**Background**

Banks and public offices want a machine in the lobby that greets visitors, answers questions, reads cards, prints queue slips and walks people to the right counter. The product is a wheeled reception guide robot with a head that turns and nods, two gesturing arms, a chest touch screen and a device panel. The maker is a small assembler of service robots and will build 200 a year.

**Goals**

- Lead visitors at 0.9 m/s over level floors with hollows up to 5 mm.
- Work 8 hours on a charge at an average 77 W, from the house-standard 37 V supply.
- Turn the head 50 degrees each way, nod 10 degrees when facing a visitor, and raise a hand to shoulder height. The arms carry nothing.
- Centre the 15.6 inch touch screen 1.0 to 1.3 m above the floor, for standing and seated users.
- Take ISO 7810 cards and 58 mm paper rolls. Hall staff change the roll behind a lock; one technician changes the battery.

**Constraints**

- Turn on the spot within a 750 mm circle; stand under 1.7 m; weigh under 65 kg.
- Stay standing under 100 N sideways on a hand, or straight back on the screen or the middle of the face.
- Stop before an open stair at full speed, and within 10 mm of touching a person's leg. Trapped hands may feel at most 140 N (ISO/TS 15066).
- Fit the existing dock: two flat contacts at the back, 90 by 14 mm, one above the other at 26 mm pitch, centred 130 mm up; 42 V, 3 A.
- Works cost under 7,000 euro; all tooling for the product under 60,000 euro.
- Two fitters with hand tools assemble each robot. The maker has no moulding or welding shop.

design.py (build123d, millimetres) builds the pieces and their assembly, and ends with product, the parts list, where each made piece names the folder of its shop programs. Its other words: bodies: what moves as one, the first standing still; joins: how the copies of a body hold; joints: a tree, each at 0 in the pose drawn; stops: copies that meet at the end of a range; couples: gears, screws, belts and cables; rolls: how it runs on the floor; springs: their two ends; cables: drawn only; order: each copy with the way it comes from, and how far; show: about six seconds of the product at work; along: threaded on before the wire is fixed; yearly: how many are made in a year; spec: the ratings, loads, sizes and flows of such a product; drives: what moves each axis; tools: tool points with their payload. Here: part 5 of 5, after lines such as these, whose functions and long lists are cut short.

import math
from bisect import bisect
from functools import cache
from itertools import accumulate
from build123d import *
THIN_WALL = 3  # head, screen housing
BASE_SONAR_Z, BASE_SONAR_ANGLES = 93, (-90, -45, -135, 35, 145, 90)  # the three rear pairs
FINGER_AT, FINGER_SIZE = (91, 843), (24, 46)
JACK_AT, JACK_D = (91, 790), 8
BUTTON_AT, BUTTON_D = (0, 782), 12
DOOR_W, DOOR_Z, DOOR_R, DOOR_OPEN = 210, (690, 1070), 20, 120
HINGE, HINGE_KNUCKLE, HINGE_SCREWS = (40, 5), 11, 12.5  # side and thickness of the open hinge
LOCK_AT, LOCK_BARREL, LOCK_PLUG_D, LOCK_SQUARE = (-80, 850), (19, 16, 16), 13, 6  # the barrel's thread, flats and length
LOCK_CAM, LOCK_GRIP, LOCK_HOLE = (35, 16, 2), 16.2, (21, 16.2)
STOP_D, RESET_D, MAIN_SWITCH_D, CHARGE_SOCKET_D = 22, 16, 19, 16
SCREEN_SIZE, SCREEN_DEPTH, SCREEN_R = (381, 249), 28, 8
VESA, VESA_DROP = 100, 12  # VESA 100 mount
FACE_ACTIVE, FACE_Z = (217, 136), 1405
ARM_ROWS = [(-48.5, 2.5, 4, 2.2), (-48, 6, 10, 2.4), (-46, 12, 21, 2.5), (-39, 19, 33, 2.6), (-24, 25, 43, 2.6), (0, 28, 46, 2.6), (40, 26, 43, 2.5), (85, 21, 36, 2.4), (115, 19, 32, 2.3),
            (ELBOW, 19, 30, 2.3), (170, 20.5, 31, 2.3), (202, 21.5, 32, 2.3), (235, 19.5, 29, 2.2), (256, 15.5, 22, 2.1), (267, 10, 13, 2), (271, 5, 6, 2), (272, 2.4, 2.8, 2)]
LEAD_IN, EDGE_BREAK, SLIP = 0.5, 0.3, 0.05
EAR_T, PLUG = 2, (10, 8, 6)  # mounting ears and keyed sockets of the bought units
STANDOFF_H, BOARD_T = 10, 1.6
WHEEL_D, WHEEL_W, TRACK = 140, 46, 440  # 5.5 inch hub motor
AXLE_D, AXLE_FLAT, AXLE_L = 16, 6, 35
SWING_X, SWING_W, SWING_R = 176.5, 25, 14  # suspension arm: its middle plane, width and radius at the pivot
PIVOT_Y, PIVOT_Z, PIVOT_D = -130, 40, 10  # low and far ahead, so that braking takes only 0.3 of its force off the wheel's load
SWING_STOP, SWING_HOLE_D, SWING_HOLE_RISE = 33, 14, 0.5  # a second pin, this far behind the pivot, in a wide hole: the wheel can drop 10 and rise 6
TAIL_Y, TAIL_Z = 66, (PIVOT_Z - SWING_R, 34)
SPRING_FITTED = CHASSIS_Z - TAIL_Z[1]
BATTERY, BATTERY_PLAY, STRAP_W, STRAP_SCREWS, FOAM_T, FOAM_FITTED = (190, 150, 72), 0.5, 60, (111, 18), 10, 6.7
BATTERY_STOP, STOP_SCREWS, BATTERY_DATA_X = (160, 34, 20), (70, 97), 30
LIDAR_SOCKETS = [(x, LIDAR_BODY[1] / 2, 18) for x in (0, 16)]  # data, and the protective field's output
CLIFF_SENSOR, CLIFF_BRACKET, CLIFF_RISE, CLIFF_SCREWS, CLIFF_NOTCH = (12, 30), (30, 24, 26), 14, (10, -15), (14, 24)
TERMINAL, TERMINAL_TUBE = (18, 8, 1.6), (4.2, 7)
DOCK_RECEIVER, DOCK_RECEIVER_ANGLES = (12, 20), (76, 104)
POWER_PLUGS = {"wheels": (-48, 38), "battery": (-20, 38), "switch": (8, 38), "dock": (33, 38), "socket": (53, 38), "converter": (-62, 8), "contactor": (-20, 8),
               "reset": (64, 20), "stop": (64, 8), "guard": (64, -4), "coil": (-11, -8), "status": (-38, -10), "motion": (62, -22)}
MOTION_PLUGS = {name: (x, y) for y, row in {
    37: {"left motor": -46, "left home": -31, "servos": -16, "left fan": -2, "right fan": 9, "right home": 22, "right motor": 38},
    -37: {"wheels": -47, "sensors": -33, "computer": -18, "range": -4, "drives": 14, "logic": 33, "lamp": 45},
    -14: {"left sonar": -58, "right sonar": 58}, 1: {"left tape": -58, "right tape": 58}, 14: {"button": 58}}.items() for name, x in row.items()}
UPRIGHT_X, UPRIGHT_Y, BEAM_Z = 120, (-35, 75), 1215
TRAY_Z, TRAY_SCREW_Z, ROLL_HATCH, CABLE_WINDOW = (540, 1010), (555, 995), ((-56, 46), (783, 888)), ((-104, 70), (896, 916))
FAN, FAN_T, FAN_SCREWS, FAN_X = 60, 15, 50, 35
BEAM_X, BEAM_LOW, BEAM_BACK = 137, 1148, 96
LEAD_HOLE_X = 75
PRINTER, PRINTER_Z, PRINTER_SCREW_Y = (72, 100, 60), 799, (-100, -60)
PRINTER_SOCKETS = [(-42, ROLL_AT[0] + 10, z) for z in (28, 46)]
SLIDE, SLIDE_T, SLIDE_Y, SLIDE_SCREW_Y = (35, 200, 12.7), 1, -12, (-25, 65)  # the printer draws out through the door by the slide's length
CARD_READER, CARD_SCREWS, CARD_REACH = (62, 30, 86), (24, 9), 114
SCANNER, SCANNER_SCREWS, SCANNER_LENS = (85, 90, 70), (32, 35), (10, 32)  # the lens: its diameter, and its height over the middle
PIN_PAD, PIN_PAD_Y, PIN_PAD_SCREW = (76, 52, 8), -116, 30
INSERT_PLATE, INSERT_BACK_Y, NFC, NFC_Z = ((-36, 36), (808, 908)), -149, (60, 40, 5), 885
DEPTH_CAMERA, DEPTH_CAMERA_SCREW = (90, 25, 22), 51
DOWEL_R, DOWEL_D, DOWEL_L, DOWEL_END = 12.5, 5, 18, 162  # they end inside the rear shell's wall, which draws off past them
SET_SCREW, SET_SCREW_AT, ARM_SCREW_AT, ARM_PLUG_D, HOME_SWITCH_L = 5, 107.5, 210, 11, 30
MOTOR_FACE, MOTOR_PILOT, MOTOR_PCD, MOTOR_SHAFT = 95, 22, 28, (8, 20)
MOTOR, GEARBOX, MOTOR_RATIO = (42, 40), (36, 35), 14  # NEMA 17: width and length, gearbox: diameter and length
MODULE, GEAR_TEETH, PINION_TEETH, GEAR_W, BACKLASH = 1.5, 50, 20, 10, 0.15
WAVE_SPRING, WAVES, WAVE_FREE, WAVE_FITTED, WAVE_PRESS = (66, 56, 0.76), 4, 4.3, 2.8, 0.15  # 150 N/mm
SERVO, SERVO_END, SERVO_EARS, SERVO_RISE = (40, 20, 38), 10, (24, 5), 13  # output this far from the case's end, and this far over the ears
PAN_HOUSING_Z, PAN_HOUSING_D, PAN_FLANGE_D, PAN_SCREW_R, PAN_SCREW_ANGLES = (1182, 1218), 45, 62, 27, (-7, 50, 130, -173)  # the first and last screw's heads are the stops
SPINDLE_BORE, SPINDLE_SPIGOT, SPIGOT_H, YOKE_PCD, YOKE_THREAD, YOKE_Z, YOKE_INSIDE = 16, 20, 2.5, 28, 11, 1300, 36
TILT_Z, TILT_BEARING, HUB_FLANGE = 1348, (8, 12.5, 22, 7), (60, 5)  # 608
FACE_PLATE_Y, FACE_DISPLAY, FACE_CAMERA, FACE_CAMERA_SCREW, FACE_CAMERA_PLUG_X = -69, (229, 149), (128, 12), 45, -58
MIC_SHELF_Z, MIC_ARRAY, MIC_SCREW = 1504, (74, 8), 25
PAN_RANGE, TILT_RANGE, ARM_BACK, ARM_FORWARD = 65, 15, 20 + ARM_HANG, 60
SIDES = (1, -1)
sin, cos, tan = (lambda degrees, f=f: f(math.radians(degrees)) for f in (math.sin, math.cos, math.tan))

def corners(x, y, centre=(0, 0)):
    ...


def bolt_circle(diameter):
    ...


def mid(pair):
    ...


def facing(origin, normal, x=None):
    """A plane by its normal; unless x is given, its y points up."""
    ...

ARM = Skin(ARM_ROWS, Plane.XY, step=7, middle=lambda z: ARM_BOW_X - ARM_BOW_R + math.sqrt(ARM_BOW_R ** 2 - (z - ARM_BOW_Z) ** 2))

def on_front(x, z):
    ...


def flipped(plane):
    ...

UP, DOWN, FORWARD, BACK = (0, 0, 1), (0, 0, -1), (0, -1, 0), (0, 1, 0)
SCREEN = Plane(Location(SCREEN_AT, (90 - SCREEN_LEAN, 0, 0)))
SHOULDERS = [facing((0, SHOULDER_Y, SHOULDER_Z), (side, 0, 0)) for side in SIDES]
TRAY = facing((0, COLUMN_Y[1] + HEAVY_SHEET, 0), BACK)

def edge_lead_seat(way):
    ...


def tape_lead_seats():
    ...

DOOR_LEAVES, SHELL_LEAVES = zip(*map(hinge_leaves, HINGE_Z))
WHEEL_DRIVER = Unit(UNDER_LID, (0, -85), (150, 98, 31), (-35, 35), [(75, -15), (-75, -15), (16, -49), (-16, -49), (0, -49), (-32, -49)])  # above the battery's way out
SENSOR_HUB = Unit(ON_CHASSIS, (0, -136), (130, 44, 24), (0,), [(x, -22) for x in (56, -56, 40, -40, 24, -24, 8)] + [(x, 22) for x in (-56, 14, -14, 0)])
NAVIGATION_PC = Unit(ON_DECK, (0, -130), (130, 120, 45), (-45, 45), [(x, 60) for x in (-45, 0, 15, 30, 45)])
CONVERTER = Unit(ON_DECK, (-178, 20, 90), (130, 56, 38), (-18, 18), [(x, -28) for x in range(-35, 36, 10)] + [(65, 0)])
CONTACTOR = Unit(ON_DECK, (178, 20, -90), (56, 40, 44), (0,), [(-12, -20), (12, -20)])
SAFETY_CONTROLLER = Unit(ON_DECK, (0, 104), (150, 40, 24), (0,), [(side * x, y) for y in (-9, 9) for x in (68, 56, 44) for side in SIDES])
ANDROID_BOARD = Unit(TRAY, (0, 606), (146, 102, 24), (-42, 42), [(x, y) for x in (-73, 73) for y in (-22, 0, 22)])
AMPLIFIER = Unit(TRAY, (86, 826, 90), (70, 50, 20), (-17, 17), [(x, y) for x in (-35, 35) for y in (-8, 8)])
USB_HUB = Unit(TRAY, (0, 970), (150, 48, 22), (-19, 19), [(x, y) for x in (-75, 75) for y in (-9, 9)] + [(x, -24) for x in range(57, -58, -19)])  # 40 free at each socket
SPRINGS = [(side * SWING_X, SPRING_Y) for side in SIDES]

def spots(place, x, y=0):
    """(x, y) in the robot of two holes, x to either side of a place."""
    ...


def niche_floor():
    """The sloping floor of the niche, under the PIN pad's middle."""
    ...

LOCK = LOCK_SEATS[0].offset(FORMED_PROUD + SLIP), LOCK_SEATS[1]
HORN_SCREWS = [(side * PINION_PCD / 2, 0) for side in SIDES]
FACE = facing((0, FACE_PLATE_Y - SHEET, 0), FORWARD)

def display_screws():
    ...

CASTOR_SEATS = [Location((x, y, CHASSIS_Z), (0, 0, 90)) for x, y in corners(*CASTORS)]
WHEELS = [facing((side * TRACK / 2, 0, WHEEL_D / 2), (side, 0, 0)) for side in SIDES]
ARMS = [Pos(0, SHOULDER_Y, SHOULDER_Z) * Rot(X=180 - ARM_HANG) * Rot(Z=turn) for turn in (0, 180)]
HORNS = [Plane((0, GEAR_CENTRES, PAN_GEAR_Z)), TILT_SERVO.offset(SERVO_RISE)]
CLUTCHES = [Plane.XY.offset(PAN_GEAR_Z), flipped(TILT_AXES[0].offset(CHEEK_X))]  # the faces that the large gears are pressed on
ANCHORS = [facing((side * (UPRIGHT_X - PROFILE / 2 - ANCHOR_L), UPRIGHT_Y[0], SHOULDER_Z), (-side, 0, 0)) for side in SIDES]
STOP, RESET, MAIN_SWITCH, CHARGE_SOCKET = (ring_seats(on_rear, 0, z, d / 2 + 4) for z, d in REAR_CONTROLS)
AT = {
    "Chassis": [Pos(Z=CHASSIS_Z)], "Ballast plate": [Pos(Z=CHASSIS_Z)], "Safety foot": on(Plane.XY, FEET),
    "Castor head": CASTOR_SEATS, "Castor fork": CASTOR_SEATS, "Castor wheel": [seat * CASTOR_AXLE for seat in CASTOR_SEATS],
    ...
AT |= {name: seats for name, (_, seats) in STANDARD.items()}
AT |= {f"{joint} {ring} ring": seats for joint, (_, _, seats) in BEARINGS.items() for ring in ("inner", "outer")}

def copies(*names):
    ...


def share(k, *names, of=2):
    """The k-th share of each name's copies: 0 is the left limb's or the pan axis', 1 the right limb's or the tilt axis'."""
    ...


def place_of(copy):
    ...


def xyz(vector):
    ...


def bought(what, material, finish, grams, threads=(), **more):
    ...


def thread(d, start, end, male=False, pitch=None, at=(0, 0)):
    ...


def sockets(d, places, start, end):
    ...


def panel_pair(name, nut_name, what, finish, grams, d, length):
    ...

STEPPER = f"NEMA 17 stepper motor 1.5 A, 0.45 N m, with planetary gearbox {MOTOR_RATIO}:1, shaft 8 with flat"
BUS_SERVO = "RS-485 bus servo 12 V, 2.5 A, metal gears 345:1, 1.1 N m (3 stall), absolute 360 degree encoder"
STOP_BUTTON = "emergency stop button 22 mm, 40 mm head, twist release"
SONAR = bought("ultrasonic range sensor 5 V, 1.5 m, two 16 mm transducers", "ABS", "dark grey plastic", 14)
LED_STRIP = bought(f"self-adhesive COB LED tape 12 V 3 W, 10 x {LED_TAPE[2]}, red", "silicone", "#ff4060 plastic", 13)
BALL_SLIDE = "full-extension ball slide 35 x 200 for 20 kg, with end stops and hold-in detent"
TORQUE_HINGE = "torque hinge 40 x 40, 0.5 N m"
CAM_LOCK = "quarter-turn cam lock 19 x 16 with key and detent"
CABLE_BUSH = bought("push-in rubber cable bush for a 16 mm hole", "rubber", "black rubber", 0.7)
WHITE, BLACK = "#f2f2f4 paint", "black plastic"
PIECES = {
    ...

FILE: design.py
    "Safety edge": bought("self-adhesive rubber safety edge 46 x 15, 24 V, with 8k2 end resistor", "rubber EPDM", "black rubber", 330),
    "Dock receiver": bought("infrared receiver for the dock's beacon, 5 V, barrel 12", "ABS", BLACK, 4),
    "Contactor": bought("DC contactor 80 V 50 A with magnetic blow-out, coil 36 V 2 W", "PBT", BLACK, 190),
    "Battery thumb screw": bought("knurled thumb screw DIN 464 M5 x 8", "steel", "zinc steel", 15, [thread(5, 0, -8, True)]),
    "Contact spacer": bought("brass spacer 8 x 4.3 x 10", "brass", "nickel", 3),
    "Contact washer": bought("large brass washer DIN 9021 4.3 x 12 x 1", "brass", "nickel", 0.8),
    "Contact terminal": bought("bare ring terminal 2.5 mm2, M4", "copper, tinned", "tin", 1.2),
    "Base sonar": SONAR, "Skirt sonar": SONAR,
    "Navigation PC": bought("fanless small PC 12 V 15 W, with wireless and attitude sensor", "aluminium", "dark grey paint", 750),
    "Converter": bought("DC-DC converter 30 to 48 V in; fused outputs 24 V 2 A, 12 V 8 A and 5 V 4 A", "aluminium", "aluminium", 380),
    "Android board": bought("Android computer 12 V 8 W, 4 GB, two display outputs", "aluminium", "dark grey paint", 260),
    "Amplifier": bought("class D audio amplifier 12 V 10 W", "aluminium", "dark grey paint", 60),
    "USB hub": bought("powered USB hub 5 V 10 W, 10 ports", "aluminium", "dark grey paint", 110),
    "Fan": bought("axial fan 60 x 60 x 15, 12 V 1.5 W, 28 m3/h", "PBT", BLACK, 35),
    "ID scanner": bought("identity card and code scanner 5 V 2 W, USB", "ABS", BLACK, 330, sockets(3, corners(*SCANNER_SCREWS), 0, 8)),
    "Card reader": bought("insertion card reader 5 V 1 W, USB, for ISO 7810 ID-1 cards", "ABS", BLACK, 160, sockets(3, corners(*CARD_SCREWS), 0, 8)),
    "Receipt printer": bought("kiosk thermal printer 58 mm with cutter and roll holder, 24 V 40 W peak, USB", "steel", "dark grey paint", 620, sockets(4, [(0, y) for y in PRINTER_SCREW_Y], 0, 7)),
    **{f"Slide {part} rail": bought(BALL_SLIDE, "steel", "zinc steel", grams) for part, grams in (("fixed", 80), ("middle", 85), ("moving", 50))},
    "Paper roll": bought("thermal paper roll 58 x 80", "paper", "white paper", 230, prop=True),
    "Chest display": bought("open-frame touch monitor 15.6 inch, 12 V 12 W, VESA 100", "steel", "#b4b0ea plastic", 1750,
                            sockets(4, corners(VESA / 2, VESA / 2, (0, -VESA_DROP)), THIN_WALL - SCREEN_DEPTH, THIN_WALL - SCREEN_DEPTH + 9)),
    "Face display": bought("LCD module 10.1 inch, 12 V 4 W", "steel", "#c4bcf2 plastic", 330, sockets(3, sum(display_screws(), []), 0, 7)),
    "Visor": bought("toughened cover glass 304 x 194 x 2, cut to outline", "glass", "clear", 260),
    "Face camera": bought("binocular camera 2 megapixels, 5 V 1 W, USB", "ABS", "dark grey plastic", 18, sockets(3, spots(Location(), FACE_CAMERA_SCREW), 0, 7)),
    "Microphone array": bought("ring of four microphones 5 V 1 W, USB", "ABS", BLACK, 35, sockets(3, spots(Location(), MIC_SCREW), 0, 6)),
    "Microphone seal": bought("self-adhesive foam sealing washer 14 x 4 x 6", "foam", "black foam", 0.1),  # squeezed by a quarter
    "Depth camera": bought("depth camera 5 V 2 W, USB", "aluminium", BLACK, 70),
    "Speaker": bought("loudspeaker 4 inch, 4 ohm, 15 W, for mounting behind a baffle", "zinc steel", "black paper", 270),
    "Range sensor": bought("infrared range sensor 5 V, barrel 24", "ABS", BLACK, 12),
    "Left LED tape": LED_STRIP, "Right LED tape": LED_STRIP,
    "PIN pad": bought("encrypting PIN pad 5 V, 16 keys, USB", "stainless steel", "#55565a paint", 180, sockets(3, spots(Location(), PIN_PAD_SCREW), 0, 6)),
    "NFC reader": bought("self-adhesive contactless card reader 5 V 1 W, USB", "ABS", BLACK, 16),
    "Fingerprint reader": bought("fingerprint reader 5 V, USB", "ABS", "#77787c plastic", 28),
    "Card lamp": bought("LED indicator 5 V, for a 6 mm hole", "PC", "dark grey plastic", 2),
    **panel_pair("Headset jack", "Jack nut", "panel jack socket 3.5 mm", BLACK, 5, JACK_D, 16),
    **panel_pair("Call button", "Button nut", "push button 12 mm, 5 V", "dark grey plastic", 8, BUTTON_D, 20),
    **panel_pair("Main switch", "Switch nut", "latching push switch 19 mm, 48 V 20 A", "stainless steel", 24, MAIN_SWITCH_D, 32),
    **panel_pair("Reset button", "Reset nut", "push button 16 mm, 48 V 2 A", "blue plastic", 12, RESET_D, 20),
    **panel_pair("Lock barrel", "Lock nut", CAM_LOCK, "chrome", 18, *LOCK_BARREL[::2]),
    "Lock plug": bought(CAM_LOCK, "brass", "chrome", 19, [thread(4, 0.1 - LOCK_GRIP - LOCK_CAM[2], 7.1 - LOCK_GRIP - LOCK_CAM[2])]),
    "Lock cam": bought("straight cam 35 x 16 x 2 for a cam lock", "steel", "zinc steel", 10),
    "Door leaf": bought(TORQUE_HINGE, "zinc", "black paint", 24), "Shell leaf": bought(TORQUE_HINGE, "zinc", "black paint", 32),
    **panel_pair("Charge socket", "Socket nut", "circular panel socket GX16, 2 poles, 48 V 7 A", "nickel", 11, CHARGE_SOCKET_D, 18),
    "Stop button body": bought(STOP_BUTTON, "PA6", "yellow plastic", 14, [thread(STOP_D, 0, -20, True, 1.5)]),
    "Stop button head": bought(STOP_BUTTON, "PA6", "red plastic", 14),
    "Stop contacts": bought("contact block 2 NC, 48 V 3 A, with fixing ring M22", "PA6", "grey plastic", 32, [thread(STOP_D, 0, 17, pitch=1.5)]),
    "Shoulder motor": bought(STEPPER, "steel", "dark grey paint", 520, sockets(3, bolt_circle(MOTOR_PCD), 0, -7)),
    "Motor output": bought(STEPPER, "steel", "steel", 12),
    "Anchor grommet": bought("rubber grommet for a 12 mm hole, 12 x 8, 3 mm panel", "rubber", "black rubber", 0.9),
    "Home switch": bought("Hall proximity switch M8 x 1, 5 V", "brass", "nickel", 10, [thread(8, 0, HOME_SWITCH_L, True, 1)]),
    "Arm pin": bought(f"full-length grooved pin ISO 8740 {DOWEL_D} x {DOWEL_L}", "steel", "steel", 2.7),
    "Arm plug": bought("push-in plug for an 11 mm hole, white silicone", "silicone", "white plastic", 0.9),
    "Beam bush": CABLE_BUSH, "Neck bush": CABLE_BUSH,
    "Clutch shim": bought("shim ring DIN 988 55 x 68 x 1", "steel", "steel", 9.9),
    "Clutch spring": bought(f"wave spring 66 x 56 x 0.76, {WAVES} waves, {WAVE_FREE} free, 225 N at {WAVE_FITTED}", "spring steel", "blackened spring steel", 5.7, flexible=True),
    "Servo case": bought(BUS_SERVO, "aluminium", BLACK, 66),
    "Servo output": bought(BUS_SERVO, "aluminium", "aluminium", 5, sockets(3, HORN_SCREWS, 0, -4.7))}

LIMBS = list(enumerate(("left", "right")))
CLUTCH = ("Clutch hub", "Clutch spring", "Clutch shim", "Neck gear")
BODIES = {
    "frame": ["Chassis-1"],
    **{f"{limb} swing": share(k, "Suspension arm", "Pivot bush", "Hub stator", "Axle clamp", "Axle screw") + share(k, "Spring guide", "Guide screw", of=4) for k, limb in LIMBS},
    **{f"{limb} wheel": share(k, "Hub wheel") for k, limb in LIMBS},
    **{f"castor {part} {k + 1}": share(k, f"Castor {part}", of=4) for k in range(4) for part in ("fork", "wheel")},
    **{f"{limb} arm": share(k, "Shoulder shaft", "Shoulder stop", "Shoulder inner ring", "Shaft collar", "Collar set screw", "Home magnet", "Motor output", "Arm pin", "Arm inner shell", "Arm outer shell",
                            "Arm post", "Arm screw", "Arm shell screw", "Arm plug") for k, limb in LIMBS},
    "neck": copies("Pan spindle", "Pan inner ring", "Pan circlip", "Pan stop screw", "Neck bush", "Neck collar", "Pan gear screw", "Yoke", "Yoke screw", "Tilt spacer", "Tilt inner ring",
                   "Tilt bolt", "Tilt nut", "Tilt stop", "Tilt stop screw", "Neck shield", "Shield screw") + share(0, *CLUTCH) + share(1, "Servo case", "Servo screw"),
    **{f"{axis} pinion": share(k, "Servo output", "Neck pinion", "Horn screw") for k, axis in enumerate(("pan", "tilt"))},
    "head": copies("Head cheek", "Cheek nut", "Tilt hub", "Tilt outer ring", "Tilt gear screw", "Tilt hub screw", "Face plate", "Face block", "Face insert", "Face display", "Face camera",
                   "Microphone array", "Face unit screw", "Microphone screw", "Face plate screw", "Head front shell", "Head front screw", "Visor tape", "Visor", "Head rear shell",
                   "Head rear screw", "Head lip", "Microphone seal") + share(1, *CLUTCH),
    "door": copies("Service door", "Door leaf", "Lock barrel", "Lock nut") + share(0, "Hinge screw", "Hinge nut"),
    "lock": copies("Lock plug", "Lock cam", "Cam screw"),
    "middle rail": ["Slide middle rail-1"],
    "printer": copies("Slide moving rail", "Receipt printer", "Printer screw", "Paper roll"),
    "stop button": ["Stop button head-1"]}


def joined(how, name, host):
    """Each copy of name to its share of host's copies."""
    hosts = copies(host)
    return [[copy, hosts[i * len(hosts) // len(AT[name])], how] for i, copy in enumerate(copies(name))]


SEAM_STRIPS = ("Lower seam strip", "Upper seam strip", "Top seam strip")
JOINS = [join for how, pairs in {
    "press": [("Pivot bush", "Suspension arm"), ("Shoulder inner ring", "Shoulder shaft"), ("Arm pin", "Shoulder shaft"), ("Arm pin", "Shoulder stop"), ("Arm plug", "Arm post"),
              ("Pan inner ring", "Pan spindle"), ("Neck bush", "Pan spindle"), ("Beam bush", "Shoulder beam"), ("Tilt outer ring", "Tilt hub"),
              ("Cheek nut", "Head cheek"), ("Lid nut", "Base lid"),  # clinched
              ("Block insert", "Cover block"), ("Cover insert", "Cover block"), ("Hem insert", "Hem block"), ("Seam insert", "Seam block"), ("Face insert", "Face block")],  # knurled and melted in
    "glue": [("Battery pad", "Battery strap"), ("Screen bezel", "Chest display"), ("NFC reader", "Slot insert"),  # on adhesive tape that peels off warm
             ("Left LED tape", "Front shell"), ("Right LED tape", "Front shell"), ("Microphone seal", "Microphone array"), ("Visor tape", "Head front shell"), ("Visor", "Visor tape"),  # self-adhesive
             ("Home magnet", "Shaft collar"), ("Door cleat", "Rear shell"), ("Head lip", "Head front shell"), ("Dock receiver", "Base rear cover"), ("Arm outer shell", "Arm inner shell"),
             ("Face block", "Head front shell"), ("Scanner hood", "Scanner window"), ("Screen shroud", "Screen housing"),
             *((name, "Front shell") for name in ("Left diffuser", "Right diffuser", "Skirt sonar", "Range sensor", "Sensor mount", "Panel cleat", *SEAM_STRIPS)),
             *((name, "Waist panel") for name in ("Scanner window", "PIN niche", "Slot insert", "Fingerprint reader", "Card lamp"))],
    "clamp": [("Hub stator", "Axle clamp")]}.items() for pair in pairs for join in joined(how, *pair)]

BASE_SONARS = {cover: [copy for copy, angle in zip(copies("Base sonar"), BASE_SONAR_ANGLES) if angle * way > 0] for cover, way in (("Base front cover-1", -1), ("Base rear cover-1", 1))}
JOINS += [[copy, cover, "glue"] for (cover, sonars), edge in zip(BASE_SONARS.items(), copies("Safety edge")) for copy in (*sonars, edge)]
JOINS += [[insert, strip, "press"] for insert, strip in zip(copies("Strip insert"), copies(*SEAM_STRIPS))]


def hinge(name, parent, child, at, axis, **more):
    return {"name": name, "type": "hinge", "on": parent, "moves": child, "at": xyz(at), "axis": xyz(axis), **more}


ACROSS = (1, 0, 0)
SWING_PLAY = math.asin((SWING_HOLE_D - PIVOT_D + SLIP) / 4 / SWING_STOP)
SWING_RANGE = [round(math.degrees(2 * way * SWING_PLAY - math.atan(SWING_HOLE_RISE / SWING_STOP)), 2) for way in (-1, 1)]
UNLOCKED = {"lock": 90}
JOINTS = [
    *(hinge(f"{limb} suspension", "frame", f"{limb} swing", (SIDES[k] * SWING_X, PIVOT_Y, PIVOT_Z), ACROSS, range=SWING_RANGE) for k, limb in LIMBS),
    *(hinge(f"{limb} wheel", f"{limb} swing", f"{limb} wheel", WHEELS[k].origin, ACROSS) for k, limb in LIMBS),
    *(hinge(f"castor swivel {k + 1}", "frame", f"castor fork {k + 1}", seat.position, UP) for k, seat in enumerate(CASTOR_SEATS)),
    *(hinge(f"castor axle {k + 1}", f"castor fork {k + 1}", f"castor wheel {k + 1}", seat.position, ACROSS) for k, seat in enumerate(AT["Castor wheel"])),
    *(hinge(f"{limb} shoulder", "frame", f"{limb} arm", SHOULDERS[k].offset(BEAM_X).origin, (-1, 0, 0), range=[-ARM_BACK, ARM_FORWARD]) for k, limb in LIMBS),
    hinge("pan", "frame", "neck", (0, 0, BEAM_Z), UP, range=[-PAN_RANGE, PAN_RANGE]),
    hinge("pan servo", "frame", "pan pinion", HORNS[0].origin, UP),
    hinge("tilt", "neck", "head", (0, 0, TILT_Z), ACROSS, range=[-TILT_RANGE, TILT_RANGE]),
    hinge("tilt servo", "neck", "tilt pinion", HORNS[1].origin, ACROSS),
    hinge("door", "frame", "door", DOOR_LEAVES[0].offset(HINGE_KNUCKLE / 2).origin, DOWN, range=[0, DOOR_OPEN], after=UNLOCKED, holds_by=["Door leaf-1", "Shell leaf-1"]),
    hinge("lock", "door", "lock", LOCK[0].origin, LOCK[0].z_dir, range=[0, UNLOCKED["lock"]], holds_by=["Lock plug-1", "Lock barrel-1"]),
    *({"name": f"{child} slide", "type": "slide", "on": parent, "moves": child, "at": [0, SLIDE_Y, PRINTER_Z - SLIDE[2] / 2], "axis": list(BACK), "range": [0, SLIDE[1] / 2],
       "after": {**UNLOCKED, "door": DOOR_OPEN}, "holds_by": [f"Slide {rail} rail-1" for rail in rails]}
      for parent, child, rails in (("frame", "middle rail", ("middle", "fixed")), ("middle rail", "printer", ("moving", "middle")))),
    {"name": "stop", "type": "slide", "on": "frame", "moves": "stop button", "at": xyz(STOP[0].origin), "axis": xyz(-STOP[0].z_dir), "range": [0, 5],
     "holds_by": ["Stop button head-1", "Stop button body-1"]}]


def put(names, way, travel=60):
    return [{"put": names, "from": xyz(way), "travel": travel}]


def drive_in(names, travel=30, way=1):
    """Copies that go in along their own z; those that face the same way go together."""
    ways = {}
    for copy in names:
        ways.setdefault(tuple(xyz(Plane(place_of(copy)).z_dir * way)), []).append(copy)
    return [step for axis, batch in ways.items() for step in put(batch, axis, travel)]


def fit(*names, travel=30, way=1):
    return [step for name in names for step in drive_in(copies(name), travel, way)]


def group(name, first, *steps, way=None, travel=100, path=None):
    """Built aside on its first copies, and then put in."""
    return [{"group": name, "steps": [{"put": first}, *sum(steps, [])]}, {"put": ["@" + name], **({"path": path} if path else {"from": xyz(way), "travel": travel})}]


def rings(joint, number, way=1, travel=20):
    return put([f"{joint} outer ring-{number}", f"{joint} inner ring-{number}"], Plane(place_of(f"{joint} outer ring-{number}")).z_dir * way, travel)


def suspension(k, limb):
    return group(f"{limb} suspension", share(k, "Suspension arm"), drive_in(share(k, "Pivot bush"), 15), put(share(k, "Hub stator", "Hub wheel"), UP, 120),
                 put(share(k, "Axle clamp"), UP), drive_in(share(k, "Axle screw")), drive_in(share(k, "Spring guide", of=4)), drive_in(share(k, "Guide screw", of=4)),
                 drive_in(share(k, "Suspension spring")), way=DOWN, travel=120)


def shoulder(k, limb):
    out = Vector(SIDES[k], 0, 0)
    return [*put(share(k, "Shoulder housing"), out), *drive_in(share(k, "Housing screw")), {"put": share(k, "Housing nut"), "path": [xyz(-out * 30), [0, 0, -100]]},
            *group(f"{limb} shaft", share(k, "Shoulder shaft"), put(share(k, "Shoulder stop"), -out), drive_in(share(k, "Arm pin")), rings("Shoulder", 2 * k + 1, -1, 50), way=out),
            *rings("Shoulder", 2 * k + 2),
            *group(f"{limb} collar", share(k, "Shaft collar"), drive_in(share(k, "Home magnet"), 10), way=-out, travel=20),
            *group(f"{limb} motor", share(k, "Shoulder motor", "Motor output"), put(share(k, "Motor bracket"), out), drive_in(share(k, "Motor screw")),
                   put(share(k, "Anchor grommet"), FORWARD, 20), path=[xyz(-out * 22), [0, 0, -120]]),
            *drive_in(share(k, "Collar set screw"), 15)]


def side_plate(k, limb):
    out = Vector(SIDES[k], 0, 0)
    return [*group(f"{limb} side", share(k, "Side plate"), put(share(k, "Seam block"), out), drive_in(share(k, "Seam block screw")), drive_in(share(k, "Seam insert"), 10),
                   path=[xyz(out * 10), [0, 0, 60], xyz(out * 100)]),
            *drive_in(share(k, "Side plate screw"))]


def clutch(k, axis):
    """Stacked on its hub, and then put on."""
    way = CLUTCHES[k].z_dir
    return group(f"{axis} clutch", share(k, CLUTCH[0]), *(put(share(k, name), -way, 30) for name in CLUTCH[1:]), way=way)


def cheek(k, limb):
    out = Vector(SIDES[k], 0, 0)
    return [*group(f"{limb} cheek", share(k, "Head cheek"), drive_in(share(k, "Cheek nut"), 10), put(share(k, "Tilt hub"), out),
                   clutch(1, "tilt") + fit("Tilt gear screw") if k == 0 else fit("Tilt hub screw"), rings("Tilt", k + 1),
                   drive_in(share(k, "Tilt bolt"), 50), put(share(k, "Tilt spacer"), -out, 40), way=out),
            {"put": share(k, "Tilt nut"), "path": [xyz(-out * 17), [0, -120, 0]]}]


def arm(k, limb):
    out = Vector(SIDES[k], 0, 0)
    return [*group(f"{limb} arm", share(k, "Arm inner shell"), drive_in(share(k, "Arm post"), 40), put(share(k, "Arm outer shell"), out), drive_in(share(k, "Arm shell screw"), 60), way=out),
            *drive_in(share(k, "Arm screw"), 80), *drive_in(share(k, "Arm plug"), 15)]


def base_cover(cover, edge, way):
    return [*drive_in(BASE_SONARS[cover], way=-1), *put([edge], way, 320)]


LEFT, RIGHT = (1, 0, 0), (-1, 0, 0)
ORDER = [
    {"put": ["Chassis-1"]},
    *(step for k in range(4) for step in put(share(k, "Castor head", "Castor fork", "Castor wheel", of=4), DOWN, 30)), *fit("Castor nut"),
    *put(copies("Pivot fork"), DOWN), *fit("Fork screw"), *drive_in(share(1, "Spring guide")), *drive_in(share(1, "Guide screw")),
    *suspension(*LIMBS[0]), *suspension(*LIMBS[1]), *fit("Pivot pin", travel=45), *fit("Pivot circlip", travel=10),
    *group("strap", ["Battery strap-1"], put(["Battery pad-1"], DOWN, 90), way=UP), *fit("Strap screw"), *put(["Battery stop-1"], FORWARD), *fit("Battery stop screw", "Sensor hub", "Chassis unit screw"),
    *group("lidar", ["Lidar bracket-1"], fit("Lidar", "Lidar screw"), way=UP), *fit("Lidar bracket screw", "Cover post", "Cover post screw", "Deck post", "Deck post screw"),
    *(step for k, limb in LIMBS for step in group(f"{limb} cover block", share(k, "Cover block"), drive_in(share(k, "Block insert", "Cover insert"), 10), way=UP)), *fit("Cover block screw"),
    *put(["Ballast plate-1"], DOWN), *fit("Ballast screw"), *put(copies("Safety foot"), DOWN), *fit("Foot screw", travel=70),
    *group("lid", ["Base lid-1"], fit("Lid nut", travel=10), fit("Wheel driver", "Driver screw"), way=UP), *fit("Lid screw"),
    *group("deck", ["Deck-1"], fit("Hem block", "Hem block screw"), fit("Hem insert", travel=10), fit("Cable duct", travel=50),
           *(group(f"cliff sensor {k + 1}", share(k, "Cliff bracket", of=6), drive_in(share(k, "Cliff sensor", of=6), 45), drive_in(share(k, "Cliff nut", of=6), 45), way=UP) for k in range(6)),
           fit("Cliff screw", "Duct screw", "Power board standoff", "Power board", "Power board screw", "Navigation PC", "Converter", "Contactor", "Safety controller", "Deck unit screw"),
           fit("Upright", "Upright screw"), way=UP),
    *fit("Deck screw"), *put(copies("Slot nut"), UP, 1000), *side_plate(*LIMBS[0]), *side_plate(*LIMBS[1]),
    *group("carrier", ["Device carrier-1"], fit("ID scanner", "Card reader", travel=80), fit("Device screw"), way=FORWARD), *fit("Carrier screw"),
    *group("printer", ["Printer shelf-1"], put(copies("Slide fixed rail", "Slide middle rail", "Slide moving rail"), UP), fit("Slide screw", "Receipt printer", "Printer screw"),
           fit("Paper roll", travel=70), way=BACK, travel=250), *fit("Front shelf screw"),
    *group("shoulders", ["Shoulder beam-1"], fit("Home switch", "Home switch nut", "Beam bush"), shoulder(*LIMBS[0]), shoulder(*LIMBS[1]),
           [{"put": ["Pan housing-1"], "path": [[0, 0, -4], [0, -100, 0]]}], fit("Pan housing screw"),
           group("spindle", ["Pan spindle-1"], fit("Pan stop screw", travel=12), rings("Pan", 1, -1, 50), way=UP), rings("Pan", 2), fit("Pan circlip", travel=10),
           put(share(0, "Servo case", "Servo output"), DOWN), drive_in(share(0, "Servo screw")), put(["Neck pinion-1"], UP), drive_in(share(0, "Horn screw")),
           clutch(0, "pan"), fit("Pan gear screw", "Neck collar", travel=90), way=UP), *fit("Beam screw"),
    *({"put": share(k, name), "path": [xyz(ANCHORS[k].z_dir * 30), [0, -100, 0]]} for k, _ in LIMBS for name in ("Anchor sleeve", "Anchor screw")),
    *put(["Screen bracket-1"], FORWARD), *fit("Bracket screw"),
    *group("front shell", ["Front shell-1"], put(["Left LED tape-1"], LEFT), put(["Right LED tape-1"], RIGHT), put(["Left diffuser-1"], LEFT), put(["Right diffuser-1"], RIGHT),
           put(copies(*SEAM_STRIPS), BACK), fit("Strip insert", travel=10), fit("Skirt sonar", "Range sensor", way=-1), put(["Sensor mount-1"], BACK), put(copies("Panel cleat"), BACK),
           fit("Speaker", "Depth camera", "Mount screw"), way=FORWARD, travel=320),
    *fit("Front shell screw"),
    *group("waist panel", ["Waist panel-1"], put(["Scanner window-1"], BACK), put(["Scanner hood-1"], BACK),
           group("niche", ["PIN niche-1"], [{"put": ["PIN pad-1"], "path": [xyz(niche_floor().z_dir * 10), [0, -90, 0]]}], fit("PIN pad screw"), way=BACK),
           put(["Slot insert-1"], BACK), fit("NFC reader"), put(["Fingerprint reader-1"], BACK), fit("Card lamp", "Headset jack", "Jack nut", "Call button", "Button nut"), way=FORWARD),
    *fit("Panel screw"),
    *group("screen", ["Screen housing-1"], fit("Screen shroud", way=-1), fit("Chest display", "Screen bezel", travel=40), way=SCREEN.z_dir), *fit("Screen screw", travel=20),
    *group("tray", ["Board tray-1"], fit("Android board", "Amplifier", "USB hub", "Tray unit screw", "Motion board standoff", "Motion board", "Motion board screw", "Fan", "Fan screw"), way=BACK),
    *fit("Tray screw", "Rear shelf screw"),
    *group("yoke", ["Yoke-1"], put(["Neck shield-1"], DOWN), fit("Shield screw"), way=UP), *fit("Yoke screw", "Neck bush"),
    *put(share(1, "Servo case", "Servo output"), RIGHT, 90), *drive_in(share(1, "Servo screw")),
    *fit("Tilt stop", "Tilt stop screw"), *cheek(*LIMBS[0]), *cheek(*LIMBS[1]), *put(["Neck pinion-2"], LEFT), *drive_in(share(1, "Horn screw")),
    *group("face", ["Face plate-1"], fit("Face display", "Face camera", "Face unit screw", "Microphone array", "Microphone screw", "Microphone seal"), way=FORWARD, travel=150),
    *fit("Face plate screw"),
    *group("head front", ["Head front shell-1"], put(copies("Head lip", "Face block"), BACK), fit("Face insert", travel=10), fit("Visor tape", "Visor"), way=FORWARD), *fit("Head front screw"),
    *put(["Head rear shell-1"], BACK, 150), *fit("Head rear screw"),
    *group("rear shell", ["Rear shell-1"], put(["Door cleat-1"], FORWARD), put(["Stop button body-1", "Stop button head-1"], STOP[0].z_dir),
           fit("Stop contacts", "Reset button", "Reset nut", "Main switch", "Switch nut", "Charge socket", "Socket nut", travel=40),
           put(["Service door-1"], BACK), *(put(share(k, "Door leaf", "Shell leaf"), BACK) for k in range(2)), fit("Hinge screw", "Hinge nut"),
           put(["Lock barrel-1", "Lock plug-1"], LOCK[0].z_dir), fit("Lock nut"), fit("Lock cam", way=-1), fit("Cam screw"), way=BACK, travel=320), *fit("Rear shell screw"),
    *arm(*LIMBS[0]), *arm(*LIMBS[1]),
    *put(["Battery-1"], BACK, 360), *put(["Battery stop-2"], BACK, 220), *fit("Battery thumb screw"),
    *group("base front", ["Base front cover-1"], base_cover("Base front cover-1", "Safety edge-1", FORWARD), way=FORWARD, travel=320),
    *group("base rear", ["Base rear cover-1"], base_cover("Base rear cover-1", "Safety edge-2", BACK), fit("Dock receiver", way=-1),
           fit("Dock block", "Contact spacer", "Dock contact", "Contact screw", "Contact washer", "Contact nut", "Contact terminal", "Terminal nut"), way=BACK, travel=320), *fit("Base cover screw")]


def end(plane, lead, body="frame"):
    """A cable's end on a plane, and its first corner, lead out from there."""
    return [(*plane.origin, body), (*plane.offset(lead).origin, body)]


def plug(place, at, way, lead, body="frame"):
    """An end at a point of a placed piece, which the cable leaves along way."""
    return end(Plane(place * facing(at, way).location), lead, body)


def socket(unit, k, lead):
    return end(Plane(unit.plane.location * unit.socket(k).location), lead)


WINDOW_Z, LID_RUN_Z, TRAY_RUN_Y = mid(CABLE_WINDOW[1]), 178, 114
FOLD_Y, FOLD_LOW, FOLD_HIGH = range(-246, -179, 22), 92, 172


def on_power(name, lead):
    return plug(AT["Power board"][0], (*POWER_PLUGS[name], BOARD_T), UP, lead)


def on_motion(name, lead=24):
    return plug(AT["Motion board"][0], (*MOTION_PLUGS[name], BOARD_T), UP, lead)


def behind_tray(x, low):
    """Over the tray's shoulder and down its back."""
    return [(x, 84, 1075), *run(x, TRAY_RUN_Y, 1035, low)]


def rear_of(name, depth, lead, k=0):
    return plug(AT[name][k], (0, 0, -depth), DOWN, lead)


def cable(d, colour, start, *rest):
    """From one end, round corners (x, y, z[, body]) with bends of four diameters where there is room, to the other end."""
    *between, finish = rest
    route = [(Vector(*p[:3]), p[3] if p[3:] else "frame") for p in (*start, *between, *reversed(finish))]
    legs = [b - a for (a, _), (b, _) in zip(route, route[1:])]
    reach = [0, *(4 * d * tan(u.get_angle(v) / 2) for u, v in zip(legs, legs[1:])), 0]
    room = [min(1, leg.length / (a + b + 1)) for leg, a, b in zip(legs, reach, reach[1:])]
    through = [[route[0][1], xyz(route[0][0]), xyz(legs[0].normalized())]]
    for k, (point, body) in enumerate(route[1:-1]):
        before, after, cut = legs[k].normalized(), legs[k + 1].normalized(), reach[k + 1] * min(room[k:k + 2])
        through += [[body, xyz(point - before * cut), xyz(before)], [body, xyz(point + after * cut), xyz(after)]][cut < 0.5:]
    return {"d": d, "finish": f"{colour} rubber", "through": [*through, [route[-1][1], xyz(route[-1][0]), xyz(legs[-1].normalized())]]}


def run(x, y, *heights, body="frame"):
    """An upright stretch."""
    return [(x, y, z, body) for z in heights]


def below_motion(name, z):
    x = -MOTION_PLUGS[name][0]
    return [(x, TRAY.origin.Y + STANDOFF_H + BOARD_T + 24, z), on_motion(name)]


def from_converter(k, z):
    """Up the power side of the column."""
    start = socket(CONVERTER, k, 42)
    return [start, (*start[1][:2], z)]


def through_tray(unit, k):
    """Through the tray's cable window to a socket behind it."""
    finish = socket(unit, k, abs(socket(unit, k, 0)[0][2] - WINDOW_Z))
    return [(finish[1][0], 58, WINDOW_Z), finish]


def down_neck(x, y):
    """Down the spindle's bore, with room to twist under it."""
    return [*run(x, y, YOKE_Z + 28, PAN_HOUSING_Z[0] - 22, body="neck"), (4 * x, 4 * y - 14, PAN_HOUSING_Z[0] - 75)]


def service_loop(x):
    """Forward under the lid, with a hanging loop that lets the rear cover come off far enough to be unplugged."""
    return [(x, 175, LID_RUN_Z), *run(x, 120, LID_RUN_Z, 100), *run(x, 80, 100, LID_RUN_Z)]


def folds(x, *heights):
    """Four upright folds beside the lidar, through these heights, which pay out as the front cover is drawn right off."""
    return [p for y, ends in zip(FOLD_Y, zip(heights, heights[1:])) for p in run(x, y, *ends)]


def to_hub(k, lead, z):
    """Down from a height to a socket of the sensor hub."""
    finish = socket(SENSOR_HUB, k, lead)
    return [(*finish[1][:2], z), finish]


def past_driver(slot, x, z):
    """From the deck down the duct, and forward beside the wheel driver."""
    return [*run(*slot, 250, 172), (x, slot[1] - 2, z), (x, -40, z)]


def down_to_hub(k, x, z):
    """Down beside the sensor hub, and across to one of its sockets."""
    finish = to_hub(k, 16, 135)
    return [*run(x, finish[0][1], z, 135), *finish]


def to_safety(k):
    return socket(SAFETY_CONTROLLER, k, 20)


def up_duct(slot, x, z):
    """From beside the wheel driver up to the safety controller's level."""
    return [(x, slot[1] - 2, z), *run(*slot, 172, to_safety(0)[1][2])]


def edge_lead(way):
    """Up through the notch in the chassis."""
    start = end(flipped(edge_lead_seat(way)), 11.5)
    return [start, (*start[1][:2], 110)]


def pairs(k, limb):
    s, sonar, barrel = SIDES[k], 23 + PLUG[2], CLIFF_SENSOR[1] + PLUG[2]
    return [
        cable(7, "black", plug(AT["Hub stator"][k], (0, 0, -WHEEL_W / 2 - AXLE_L), DOWN, 25, f"{limb} swing"), (s * 137, 0, 165), socket(WHEEL_DRIVER, k, 56)),
        cable(3, "grey", rear_of("Base sonar", sonar, 14, 1 + k), (s * 165, -178, 125), (s * 125, -228, FOLD_LOW), *folds(s * 98, FOLD_LOW, FOLD_HIGH, FOLD_LOW, FOLD_HIGH, FOLD_LOW),
              socket(SENSOR_HUB, k, 16)),
        cable(3, "grey", rear_of("Base sonar", sonar, 14, 3 + k), (s * 200, 175, 150), *service_loop(s * 158), (s * 158, -176, LID_RUN_Z), *to_hub(2 + k, 16, LID_RUN_Z)),
        cable(2.5, "grey", rear_of("Dock receiver", DOCK_RECEIVER[1] + PLUG[2], 30, k), *service_loop(s * 152), (s * 152, -168, LID_RUN_Z), (s * 60, -172, 150), *to_hub(4 + k, 12, 125)),
        cable(2.5, "yellow", rear_of("Cliff sensor", barrel, 12, k), (s * 80, -70, 267), (s * 80, 60, 267), to_safety(2 + k)),
        cable(2.5, "yellow", rear_of("Cliff sensor", barrel, 12, 2 + k), (s * 87, -66, 267), (s * 87, 66, 267), to_safety(k)),
        cable(2.5, "yellow", rear_of("Cliff sensor", barrel, 18, 4 + k), (s * 90, 113, 267), to_safety(6 + k)),
        cable(3, "grey", rear_of("Skirt sonar", sonar, 20, k), (s * 100, -100, 400), (s * 90, -56, 510), (s * 82, 124, 505), (s * 82, 124, 680), on_motion(f"{limb} sonar")),
        cable(2.5, "red", end(flipped(tape_lead_seats()[k]), 24), (s * 165, -90, 350), (s * 94, -64, 470), (s * 92, 20, 400), (s * 88, 128, 400), (s * 88, 128, 695), on_motion(f"{limb} tape", 28)),
        cable(3.5, "grey", plug(AT["Fan"][1 - k], (-s * FAN / 2, 0, 6), (-s, 0, 0), 15), *run(s * 75, TRAY_RUN_Y + 3, 1005, 800), (s * 62, 130, 773), (s * 25, 132, 773), on_motion(f"{limb} fan", 32)),
        cable(4, "black", plug(AT["Shoulder motor"][k], (0, -MOTOR[0] / 2 - PLUG[2], 6 - GEARBOX[1] - MOTOR[1]), FORWARD, 24), *behind_tray(s * 93, 770), on_motion(f"{limb} motor", 18)),
        cable(3, "grey", plug(AT["Home switch"][k], (0, 0, HOME_SWITCH_L), UP, 13), *run(s * LEAD_HOLE_X, 0, 1241, 1130), *behind_tray(s * 86, 800), (s * 80, 126, 766), on_motion(f"{limb} home", 28))]


def servo_plug(k, lead, body="frame", beside=0):
    return plug(AT["Servo case"][k], (SERVO[0] / 2 + beside, 0, SERVO_RISE - 5 - SERVO[2] - PLUG[2]), DOWN, lead, body)


def lidar_plug(k, lead):
    return plug(AT["Lidar"][0], Vector(LIDAR_SOCKETS[k]) + Vector(BACK) * PLUG[2], BACK, lead)


def chest_plug(x):
    return plug(SCREEN.location, (x, -VESA_DROP, THIN_WALL - SCREEN_DEPTH - PLUG[2]), DOWN, 80)


def terminal_lead(k):
    return plug(AT["Contact terminal"][k], (TERMINAL[0] - TERMINAL[1] / 2, 0, TERMINAL_TUBE[0] / 2), (1, 0, 0), 28)


def stop_lead(side):
    """With a loop that lets the rear shell come off far enough to be unplugged."""
    x, finish = -side * 45, plug(AT["Stop contacts"][0], (0, side * 9, 42), UP, 34)
    y, z = finish[1][1:3]
    return [*run(2 * x, 52, 420, 1040), (1.6 * x, y + 4, 1040), (1.6 * x, y + 4, 935), (x, y, 935), (x, y, z), finish]


def printer_lead(k, x, y, z):
    """Its loop hangs down to z, and pays out as the printer is drawn back."""
    finish = plug(AT["Receipt printer"][0], Vector(PRINTER_SOCKETS[k]) + Vector(BACK) * PLUG[2], BACK, 20 + 18 * k, "printer")
    return [(x, y, z), (*finish[1][:2], z), finish]


CABLES = [
    *pairs(*LIMBS[0]), *pairs(*LIMBS[1]),
    # in the base
    cable(3, "grey", rear_of("Base sonar", 23 + PLUG[2], 30), (0, -233, 119), (0, -262, 119), *folds(74, 119, FOLD_HIGH, FOLD_LOW, FOLD_HIGH, 114), (52, -168, 114), *to_hub(6, 12, 114)),
    cable(3, "grey", rear_of("Base sonar", 23 + PLUG[2], 20, 5), (-110, 235, 110), *service_loop(-164), *run(-164, -66, LID_RUN_Z, 125), *to_hub(7, 16, 125)),
    cable(3, "blue", plug(AT["Battery"][0], (BATTERY_DATA_X, BATTERY[1] / 2 + PLUG[2], BATTERY[2] - 18), BACK, 16), (104, 97, 130), (104, -45, 130), (104, -78, 125), (80, -84, 122), *to_hub(10, 16, 122)),
    # through the duct
    cable(7, "red", plug(AT["Battery"][0], (0, BATTERY[1] / 2 + 10, BATTERY[2] - 18), BACK, 96), (0, 181, 290), (-22, 150, 290), on_power("battery", 62)),
    cable(6, "red", socket(WHEEL_DRIVER, 3, 26), (-16, 166, 280), on_power("wheels", 52)),
    cable(4, "blue", socket(WHEEL_DRIVER, 2, 22), (16, 162, 260), *below_motion("wheels", 420)),
    *(cable(3, colour, terminal_lead(k), (s * 90, 225, 160), (s * 60, 190, 130), (s * 9, 184, 140), (s * 9, 184, 266 - s * 4), (s * 34, 160, 266 - s * 4), (POWER_PLUGS["dock"][0] + s * 2, 100, 266),
            plug(AT["Power board"][0], (POWER_PLUGS["dock"][0] + s * 2, POWER_PLUGS["dock"][1], BOARD_T), UP, 38)) for k, (colour, s) in enumerate((("red", -1), ("black", 1)))),
    cable(5, "grey", socket(NAVIGATION_PC, 4, 26), (45, 10, 305), (5, 144, 305), *past_driver((5, 144), 91, 181)[1:], (91, -146, 181), lidar_plug(0, 34)),
    cable(2.5, "yellow", lidar_plug(1, 20), (88, -156, 173), (88, -40, 173), *up_duct((16, 149), 88, 173), to_safety(10)),
    cable(2.5, "yellow", *edge_lead(-1), (-78, -267, FOLD_HIGH), *folds(-78, FOLD_HIGH, FOLD_LOW, FOLD_HIGH, FOLD_LOW, FOLD_HIGH), (-88, -150, 173), *up_duct((-16, 149), -88, 173), to_safety(11)),
    cable(2.5, "yellow", *edge_lead(1), *service_loop(164), (96, 80, 173), *up_duct((21, 155), 96, 173), to_safety(8)),
    cable(3, "yellow", socket(WHEEL_DRIVER, 5, 28), *run(-20, 175, 180, 267), to_safety(9)),
    cable(4, "blue", *below_motion("sensors", 420)[::-1], (18, 172, 300), *past_driver((18, 172), 97, 183)[1:], *down_to_hub(8, 93, 183)),
    cable(3, "grey", on_power("status", 44), (-30, 100, 272), (-6, 144, 272), *past_driver((-6, 144), -91, 181)[1:], *down_to_hub(9, -93, 181)),
    # power; the leads to the rear shell go a long way round, so that it comes off far enough to be unplugged
    cable(6, "red", on_power("switch", 90), (-90, 140, 330), (-70, 110, 470), rear_of("Main switch", 32, 36)),
    cable(4, "red", on_power("socket", 85), (100, 150, 320), (70, 140, 440), rear_of("Charge socket", 18, 26)),
    cable(3, "yellow", on_power("reset", 95), (135, 125, 350), (60, 140, 545), (25, 132, 550), rear_of("Reset button", 20, 14)),
    cable(4, "yellow", on_power("stop", 110), *stop_lead(-1)),
    cable(3, "yellow", on_power("guard", 38), (44, 30, 267), to_safety(4)),
    cable(3, "red", socket(CONVERTER, 8, 20), (-100, 104, 274), socket(SAFETY_CONTROLLER, 5, 27)),
    cable(3, "yellow", socket(WHEEL_DRIVER, 4, 20), (0, 160, 345), *stop_lead(1)),
    cable(6, "red", on_power("contactor", 62), (70, 22, 290), (100, 32, 290), socket(CONTACTOR, 0, 52)),
    cable(3, "yellow", on_power("coil", 50), (100, 8, 278), socket(CONTACTOR, 1, 52)),
    cable(5, "red", on_power("motion", 100), (20, 70, 440), *below_motion("drives", 560)),
    cable(5, "red", on_power("converter", 72), (-102, 55, 300), socket(CONVERTER, 7, 42)),
    cable(4, "red", *from_converter(0, 290), (-45, -36, 290), socket(NAVIGATION_PC, 0, 28)),
    cable(4, "red", *from_converter(1, 770), (-66, -5, 770), *printer_lead(0, -66, -5, 600)),
    cable(3, "red", *from_converter(2, 1040), chest_plug(-10)),
    cable(4, "red", *from_converter(3, 470), (-100, 104, 520), socket(ANDROID_BOARD, 3, 21)),
    cable(3, "red", *from_converter(4, 465), (-106, 96, 515), (-110, 96, 570), (-110, 96, 740), socket(AMPLIFIER, 0, 24)),
    cable(3, "red", *from_converter(5, 460), (-104, 104, 505), *run(-116, 100, 570, 930), socket(USB_HUB, 2, 32)),
    cable(3, "red", *from_converter(6, 440), *below_motion("logic", 510)),
    # data
    cable(4, "blue", socket(NAVIGATION_PC, 1, 24), (0, -40, 330), *below_motion("computer", 500)),
    cable(5, "blue", socket(NAVIGATION_PC, 3, 24), (30, -40, 330), (102, 104, 510), socket(ANDROID_BOARD, 0, 23)),
    cable(4, "grey", plug(AT["Depth camera"][0], (0, 0, DEPTH_CAMERA[2] + PLUG[2]), UP, 30), (15, -44, 640), socket(NAVIGATION_PC, 2, 20)),
    cable(4, "grey", socket(ANDROID_BOARD, 1, 37), socket(USB_HUB, 0, 35)),
    cable(6, "black", chest_plug(0), (70, 40, 1072), *behind_tray(104, 670), socket(ANDROID_BOARD, 2, 26)),
    cable(3, "grey", socket(ANDROID_BOARD, 5, 16), (-95, 100, 720), socket(AMPLIFIER, 1, 30)),
    cable(4, "grey", plug(AT["Speaker"][0], (0, 0, 39), UP, 30), (-90, -15, 690), (-94, 20, 800), (-94, 20, WINDOW_Z), *through_tray(AMPLIFIER, 2)),
    cable(3, "grey", rear_of("Headset jack", 16, 30), (76, -66, 830), (70, -62, 884), (60, 0, 895), (-66, 16, 895), (-78, 44, WINDOW_Z), *through_tray(AMPLIFIER, 3)),
    cable(3.5, "grey", *printer_lead(1, -80, 30, 620)[::-1], (-80, 30, 880), (-62, 36, WINDOW_Z), *through_tray(USB_HUB, 4)),
    cable(3.5, "grey", rear_of("Card reader", PLUG[2], 30), (-68, -11, WINDOW_Z), *through_tray(USB_HUB, 5)),
    cable(3.5, "grey", rear_of("ID scanner", PLUG[2], 40), (-19, 20, WINDOW_Z), *through_tray(USB_HUB, 6)),
    cable(3.5, "grey", plug(AT["NFC reader"][0], (0, 0, NFC[2] + PLUG[2]), UP, 40), (0, -60, WINDOW_Z), *through_tray(USB_HUB, 7)),
    cable(3.5, "grey", rear_of("PIN pad", PLUG[2], 35), (30, -20, WINDOW_Z), *through_tray(USB_HUB, 8)),
    cable(3.5, "grey", chest_plug(10), (38, 10, 1040), (38, 10, WINDOW_Z), *through_tray(USB_HUB, 9)),
    cable(3.5, "grey", end(facing(on_front(*FINGER_AT).origin + Vector(0, 28, 0), BACK), 36), (84, -66, 896), (66, 12, WINDOW_Z), *through_tray(USB_HUB, 10)),
    cable(3.5, "grey", rear_of("Card lamp", 10, 20), (-110, -80, 860), (-100, -60, 740), (-74, 60, 530), (-60, 124, 530), *below_motion("lamp", 600)),
    cable(2.5, "grey", rear_of("Call button", 20, 22), (-56, -80, 745), (-76, -60, 600), (-76, 40, 520), (-76, 130, 520), (-76, 130, 720), on_motion("button")),
    cable(3, "grey", rear_of("Range sensor", 26 + PLUG[2], 24), (-60, -110, 330), (8, 20, 400), (8, 116, 480), *below_motion("range", 570)),
    # up the neck, with a slack loop above the tilt axis
    cable(4, "blue", servo_plug(0, 30, beside=2.5), *behind_tray(80, 800), (70, 136, 777), on_motion("servos", 38)),
    cable(3, "blue", servo_plug(1, 14, "neck"), (-14, 20, 1365, "neck"), *run(0, 5, YOKE_Z + 28, PAN_HOUSING_Z[0] - 22, body="neck"), (-12, 25, 1125), (-3, 60, 1140), servo_plug(0, 25, beside=-2.5)),
    cable(5, "black", plug(FACE.location, (0, FACE_Z, -PLUG[2]), DOWN, 32, "head"), (-22, 5, 1385, "head"), *down_neck(0, -4), (-70, 30, 1100), *behind_tray(-101, 650), socket(ANDROID_BOARD, 4, 25)),
    cable(3.5, "grey", plug(AT["Face camera"][0], (FACE_CAMERA_PLUG_X, 0, -PLUG[2]), DOWN, 16, "head"), (-46, -48, 1362, "head"), (-16, -36, 1380, "head"), *down_neck(-4.5, 1.5),
          (-100, 50, 1070), (-108, 102, 1030), socket(USB_HUB, 3, 27)),
    cable(3.5, "grey", plug(AT["Microphone array"][0], (0, 0, -PLUG[2]), DOWN, 25, "head"), (-16, 60, 1425, "head"), (-4, 45, 1365, "head"), *down_neck(4.5, 1.5),
          (100, 50, 1070), (110, 102, 1030), socket(USB_HUB, 1, 29))]


def along_arm(k, station):
    return (ARMS[k] * Pos(ARM.middle(station), 0, station)).position


NECK_RATIO = GEAR_TEETH / PINION_TEETH
product = {
    "name": "Lobby reception guide robot",
    "yearly": 200,
    "pieces": PIECES,
    "bodies": BODIES,
    "joins": JOINS,
    "joints": JOINTS,
    "stops": [*({"joint": f"{limb} suspension", "at": at, "between": [f"Suspension arm-{k + 1}", f"Pivot pin-{2 * k + 2}"]} for k, limb in LIMBS for at in SWING_RANGE),
              {"joint": "door", "at": 0, "between": ["Service door-1", "Door cleat-1"]}],
    "couples": [{"follows": f"{axis} servo", "drive": axis, "ratio": -NECK_RATIO, "between": share(k, "Neck pinion", "Neck gear")} for k, axis in enumerate(("pan", "tilt"))],
    "springs": [{"copy": f"Suspension spring-{k + 1}", "from": ["frame", [*SPRINGS[k], TAIL_Z[1] + SPRING_FITTED]], "to": [f"{limb} swing", [*SPRINGS[k], TAIL_Z[1]]]} for k, limb in LIMBS],
    "rolls": {"along": list(FORWARD), "wheels": [*([f"{limb} wheel", f"Hub wheel-{k + 1}"] for k, limb in LIMBS), *([f"castor axle {k}", f"Castor wheel-{k}"] for k in range(1, 5))]},
    # At their peaks the drives press with 30 N where an arm passes the screen, 50 N under the chin and 65 N between head and screen, less than the 140 N that a hand bears (ISO/TS 15066).
    # The neck's peak is its clutches' 3 N m, 1.2 at the servo: a hand turns the head on to its stops. After such a load the controller finds its zero again at the stops.
    "drives": [*({"joint": f"{limb} wheel", "by": share(k, "Hub stator", "Hub wheel"), "rated": 3, "peak": 8, "speed": 820} for k, limb in LIMBS),
               *({"joint": f"{limb} shoulder", "by": share(k, "Shoulder motor", "Motor output"), "rated": 3, "peak": 5, "speed": 45} for k, limb in LIMBS),
               *({"joint": axis, "by": share(k, "Servo case", "Servo output"), "rated": 2.5, "peak": 3, "speed": speed} for k, (axis, speed) in enumerate((("pan", 60), ("tilt", 40))))],
    "tools": [{"on": f"Arm outer shell-{k + 1}", "at": xyz(along_arm(k, ARM_ROWS[-1][0])), "payload_kg": 0} for k, _ in LIMBS],
    # Battery, 37 V 20 A fuse: to the power board, through the main switch, then to
    #   the converter (10 A fuse): 24 V 2 A printer and safety controller; 12 V 8 A computers, chest display, amplifier, motion board's logic with fans and LED tapes; 5 V 4 A USB hub;
    #   the stop latch, a relay that holds itself through one NC contact of the stop button and one relay of the safety controller, in series: only the reset button pulls it in again,
    #   and a charger on the socket keeps it out. When it drops, it disables both buck converters, so that arms and head stop at once.
    #   The button's other NC contact and the controller's other relay each open a stop input of the wheel driver, which brakes at 1.25 m/s2, from 1 m/s in 0.8 s and 0.4 m;
    #   the contactor (80 V 50 A, coil output with free-wheel diode) opens 1 s later. It closes 0.3 s after a reset, when 47 ohm has charged the drives' capacitors.
    #   It feeds, the last two through a buck converter each,
    #     37 V 12 A: wheel driver (CAN from the motion board), one cable to each hub motor with phases, Hall sensors and encoder; braking is electrical, with no holding brake: it is for level floors;
    #     12 V 5 A: the motion board's two A4988 drivers, one cable to each shoulder motor;
    #     12 V 5 A: pan and tilt servo, with their encoders, on the motion board's RS-485 bus.
    # Dock contacts and charge socket, 42 V 3 A: through a diode each to the fuse, so that they are dead until a charger is on them.
    # Safety controller, 24 V, on no bus: both safety edges and the six cliff sensors open its relays, and so does a broken lead. The lidar's field, 0.8 m round the front and flanks,
    #   opens its output to the wheel driver's slow input: 0.12 m/s, as always in reverse, from which the robot stops in 9 mm, within the edge's 10.
    # Motion board, 5 V: home switches, skirt sonars, range sensor, card lamp, call button, and the sensor hub with base sonars, dock receivers,
    #   the battery's gauge and the power board's status lines (dock, socket, drive rail, latch).
    # Navigation PC: lidar (12 V), depth camera, motion board, Android board.
    # Android board: both displays, amplifier (speaker, jack), USB hub (touch screen, readers, printer, face camera, microphones).
    "cables": CABLES,  # each with its plugs, and tied to the column and through the tray's slots; plugs and ties are not drawn
    "order": ORDER,
    "show": [{"move": {"roll": 500}, "seconds": 1.5},
             {"move": {"tilt": 14, "left shoulder": 30, "right shoulder": 30}, "seconds": 1},
             {"move": {"tilt": -8, "pan": 55, "left shoulder": 58, "right shoulder": -35}, "seconds": 1.5},
             {"move": {"pan": -45, "left shoulder": -35, "right shoulder": 45}, "seconds": 2},
             {"move": {"tilt": 0, "pan": 0, "left shoulder": 0, "right shoulder": 0, "roll": 900}, "seconds": 1.5}],
    "spec": {"size": [620, 620, 1520], "grams": 60000,
             "volts": 37, "watts": 77, "run_hours": 8,
             "loads": [{"on": "Arm inner shell-1", "newtons": 100, "way": list(LEFT), "at": xyz(along_arm(0, 240))},  # a visitor's hand
                       {"on": "Head front shell-1", "newtons": 100, "way": list(BACK)}, {"on": "Chest display-1", "newtons": 100, "way": list(BACK)}]}}
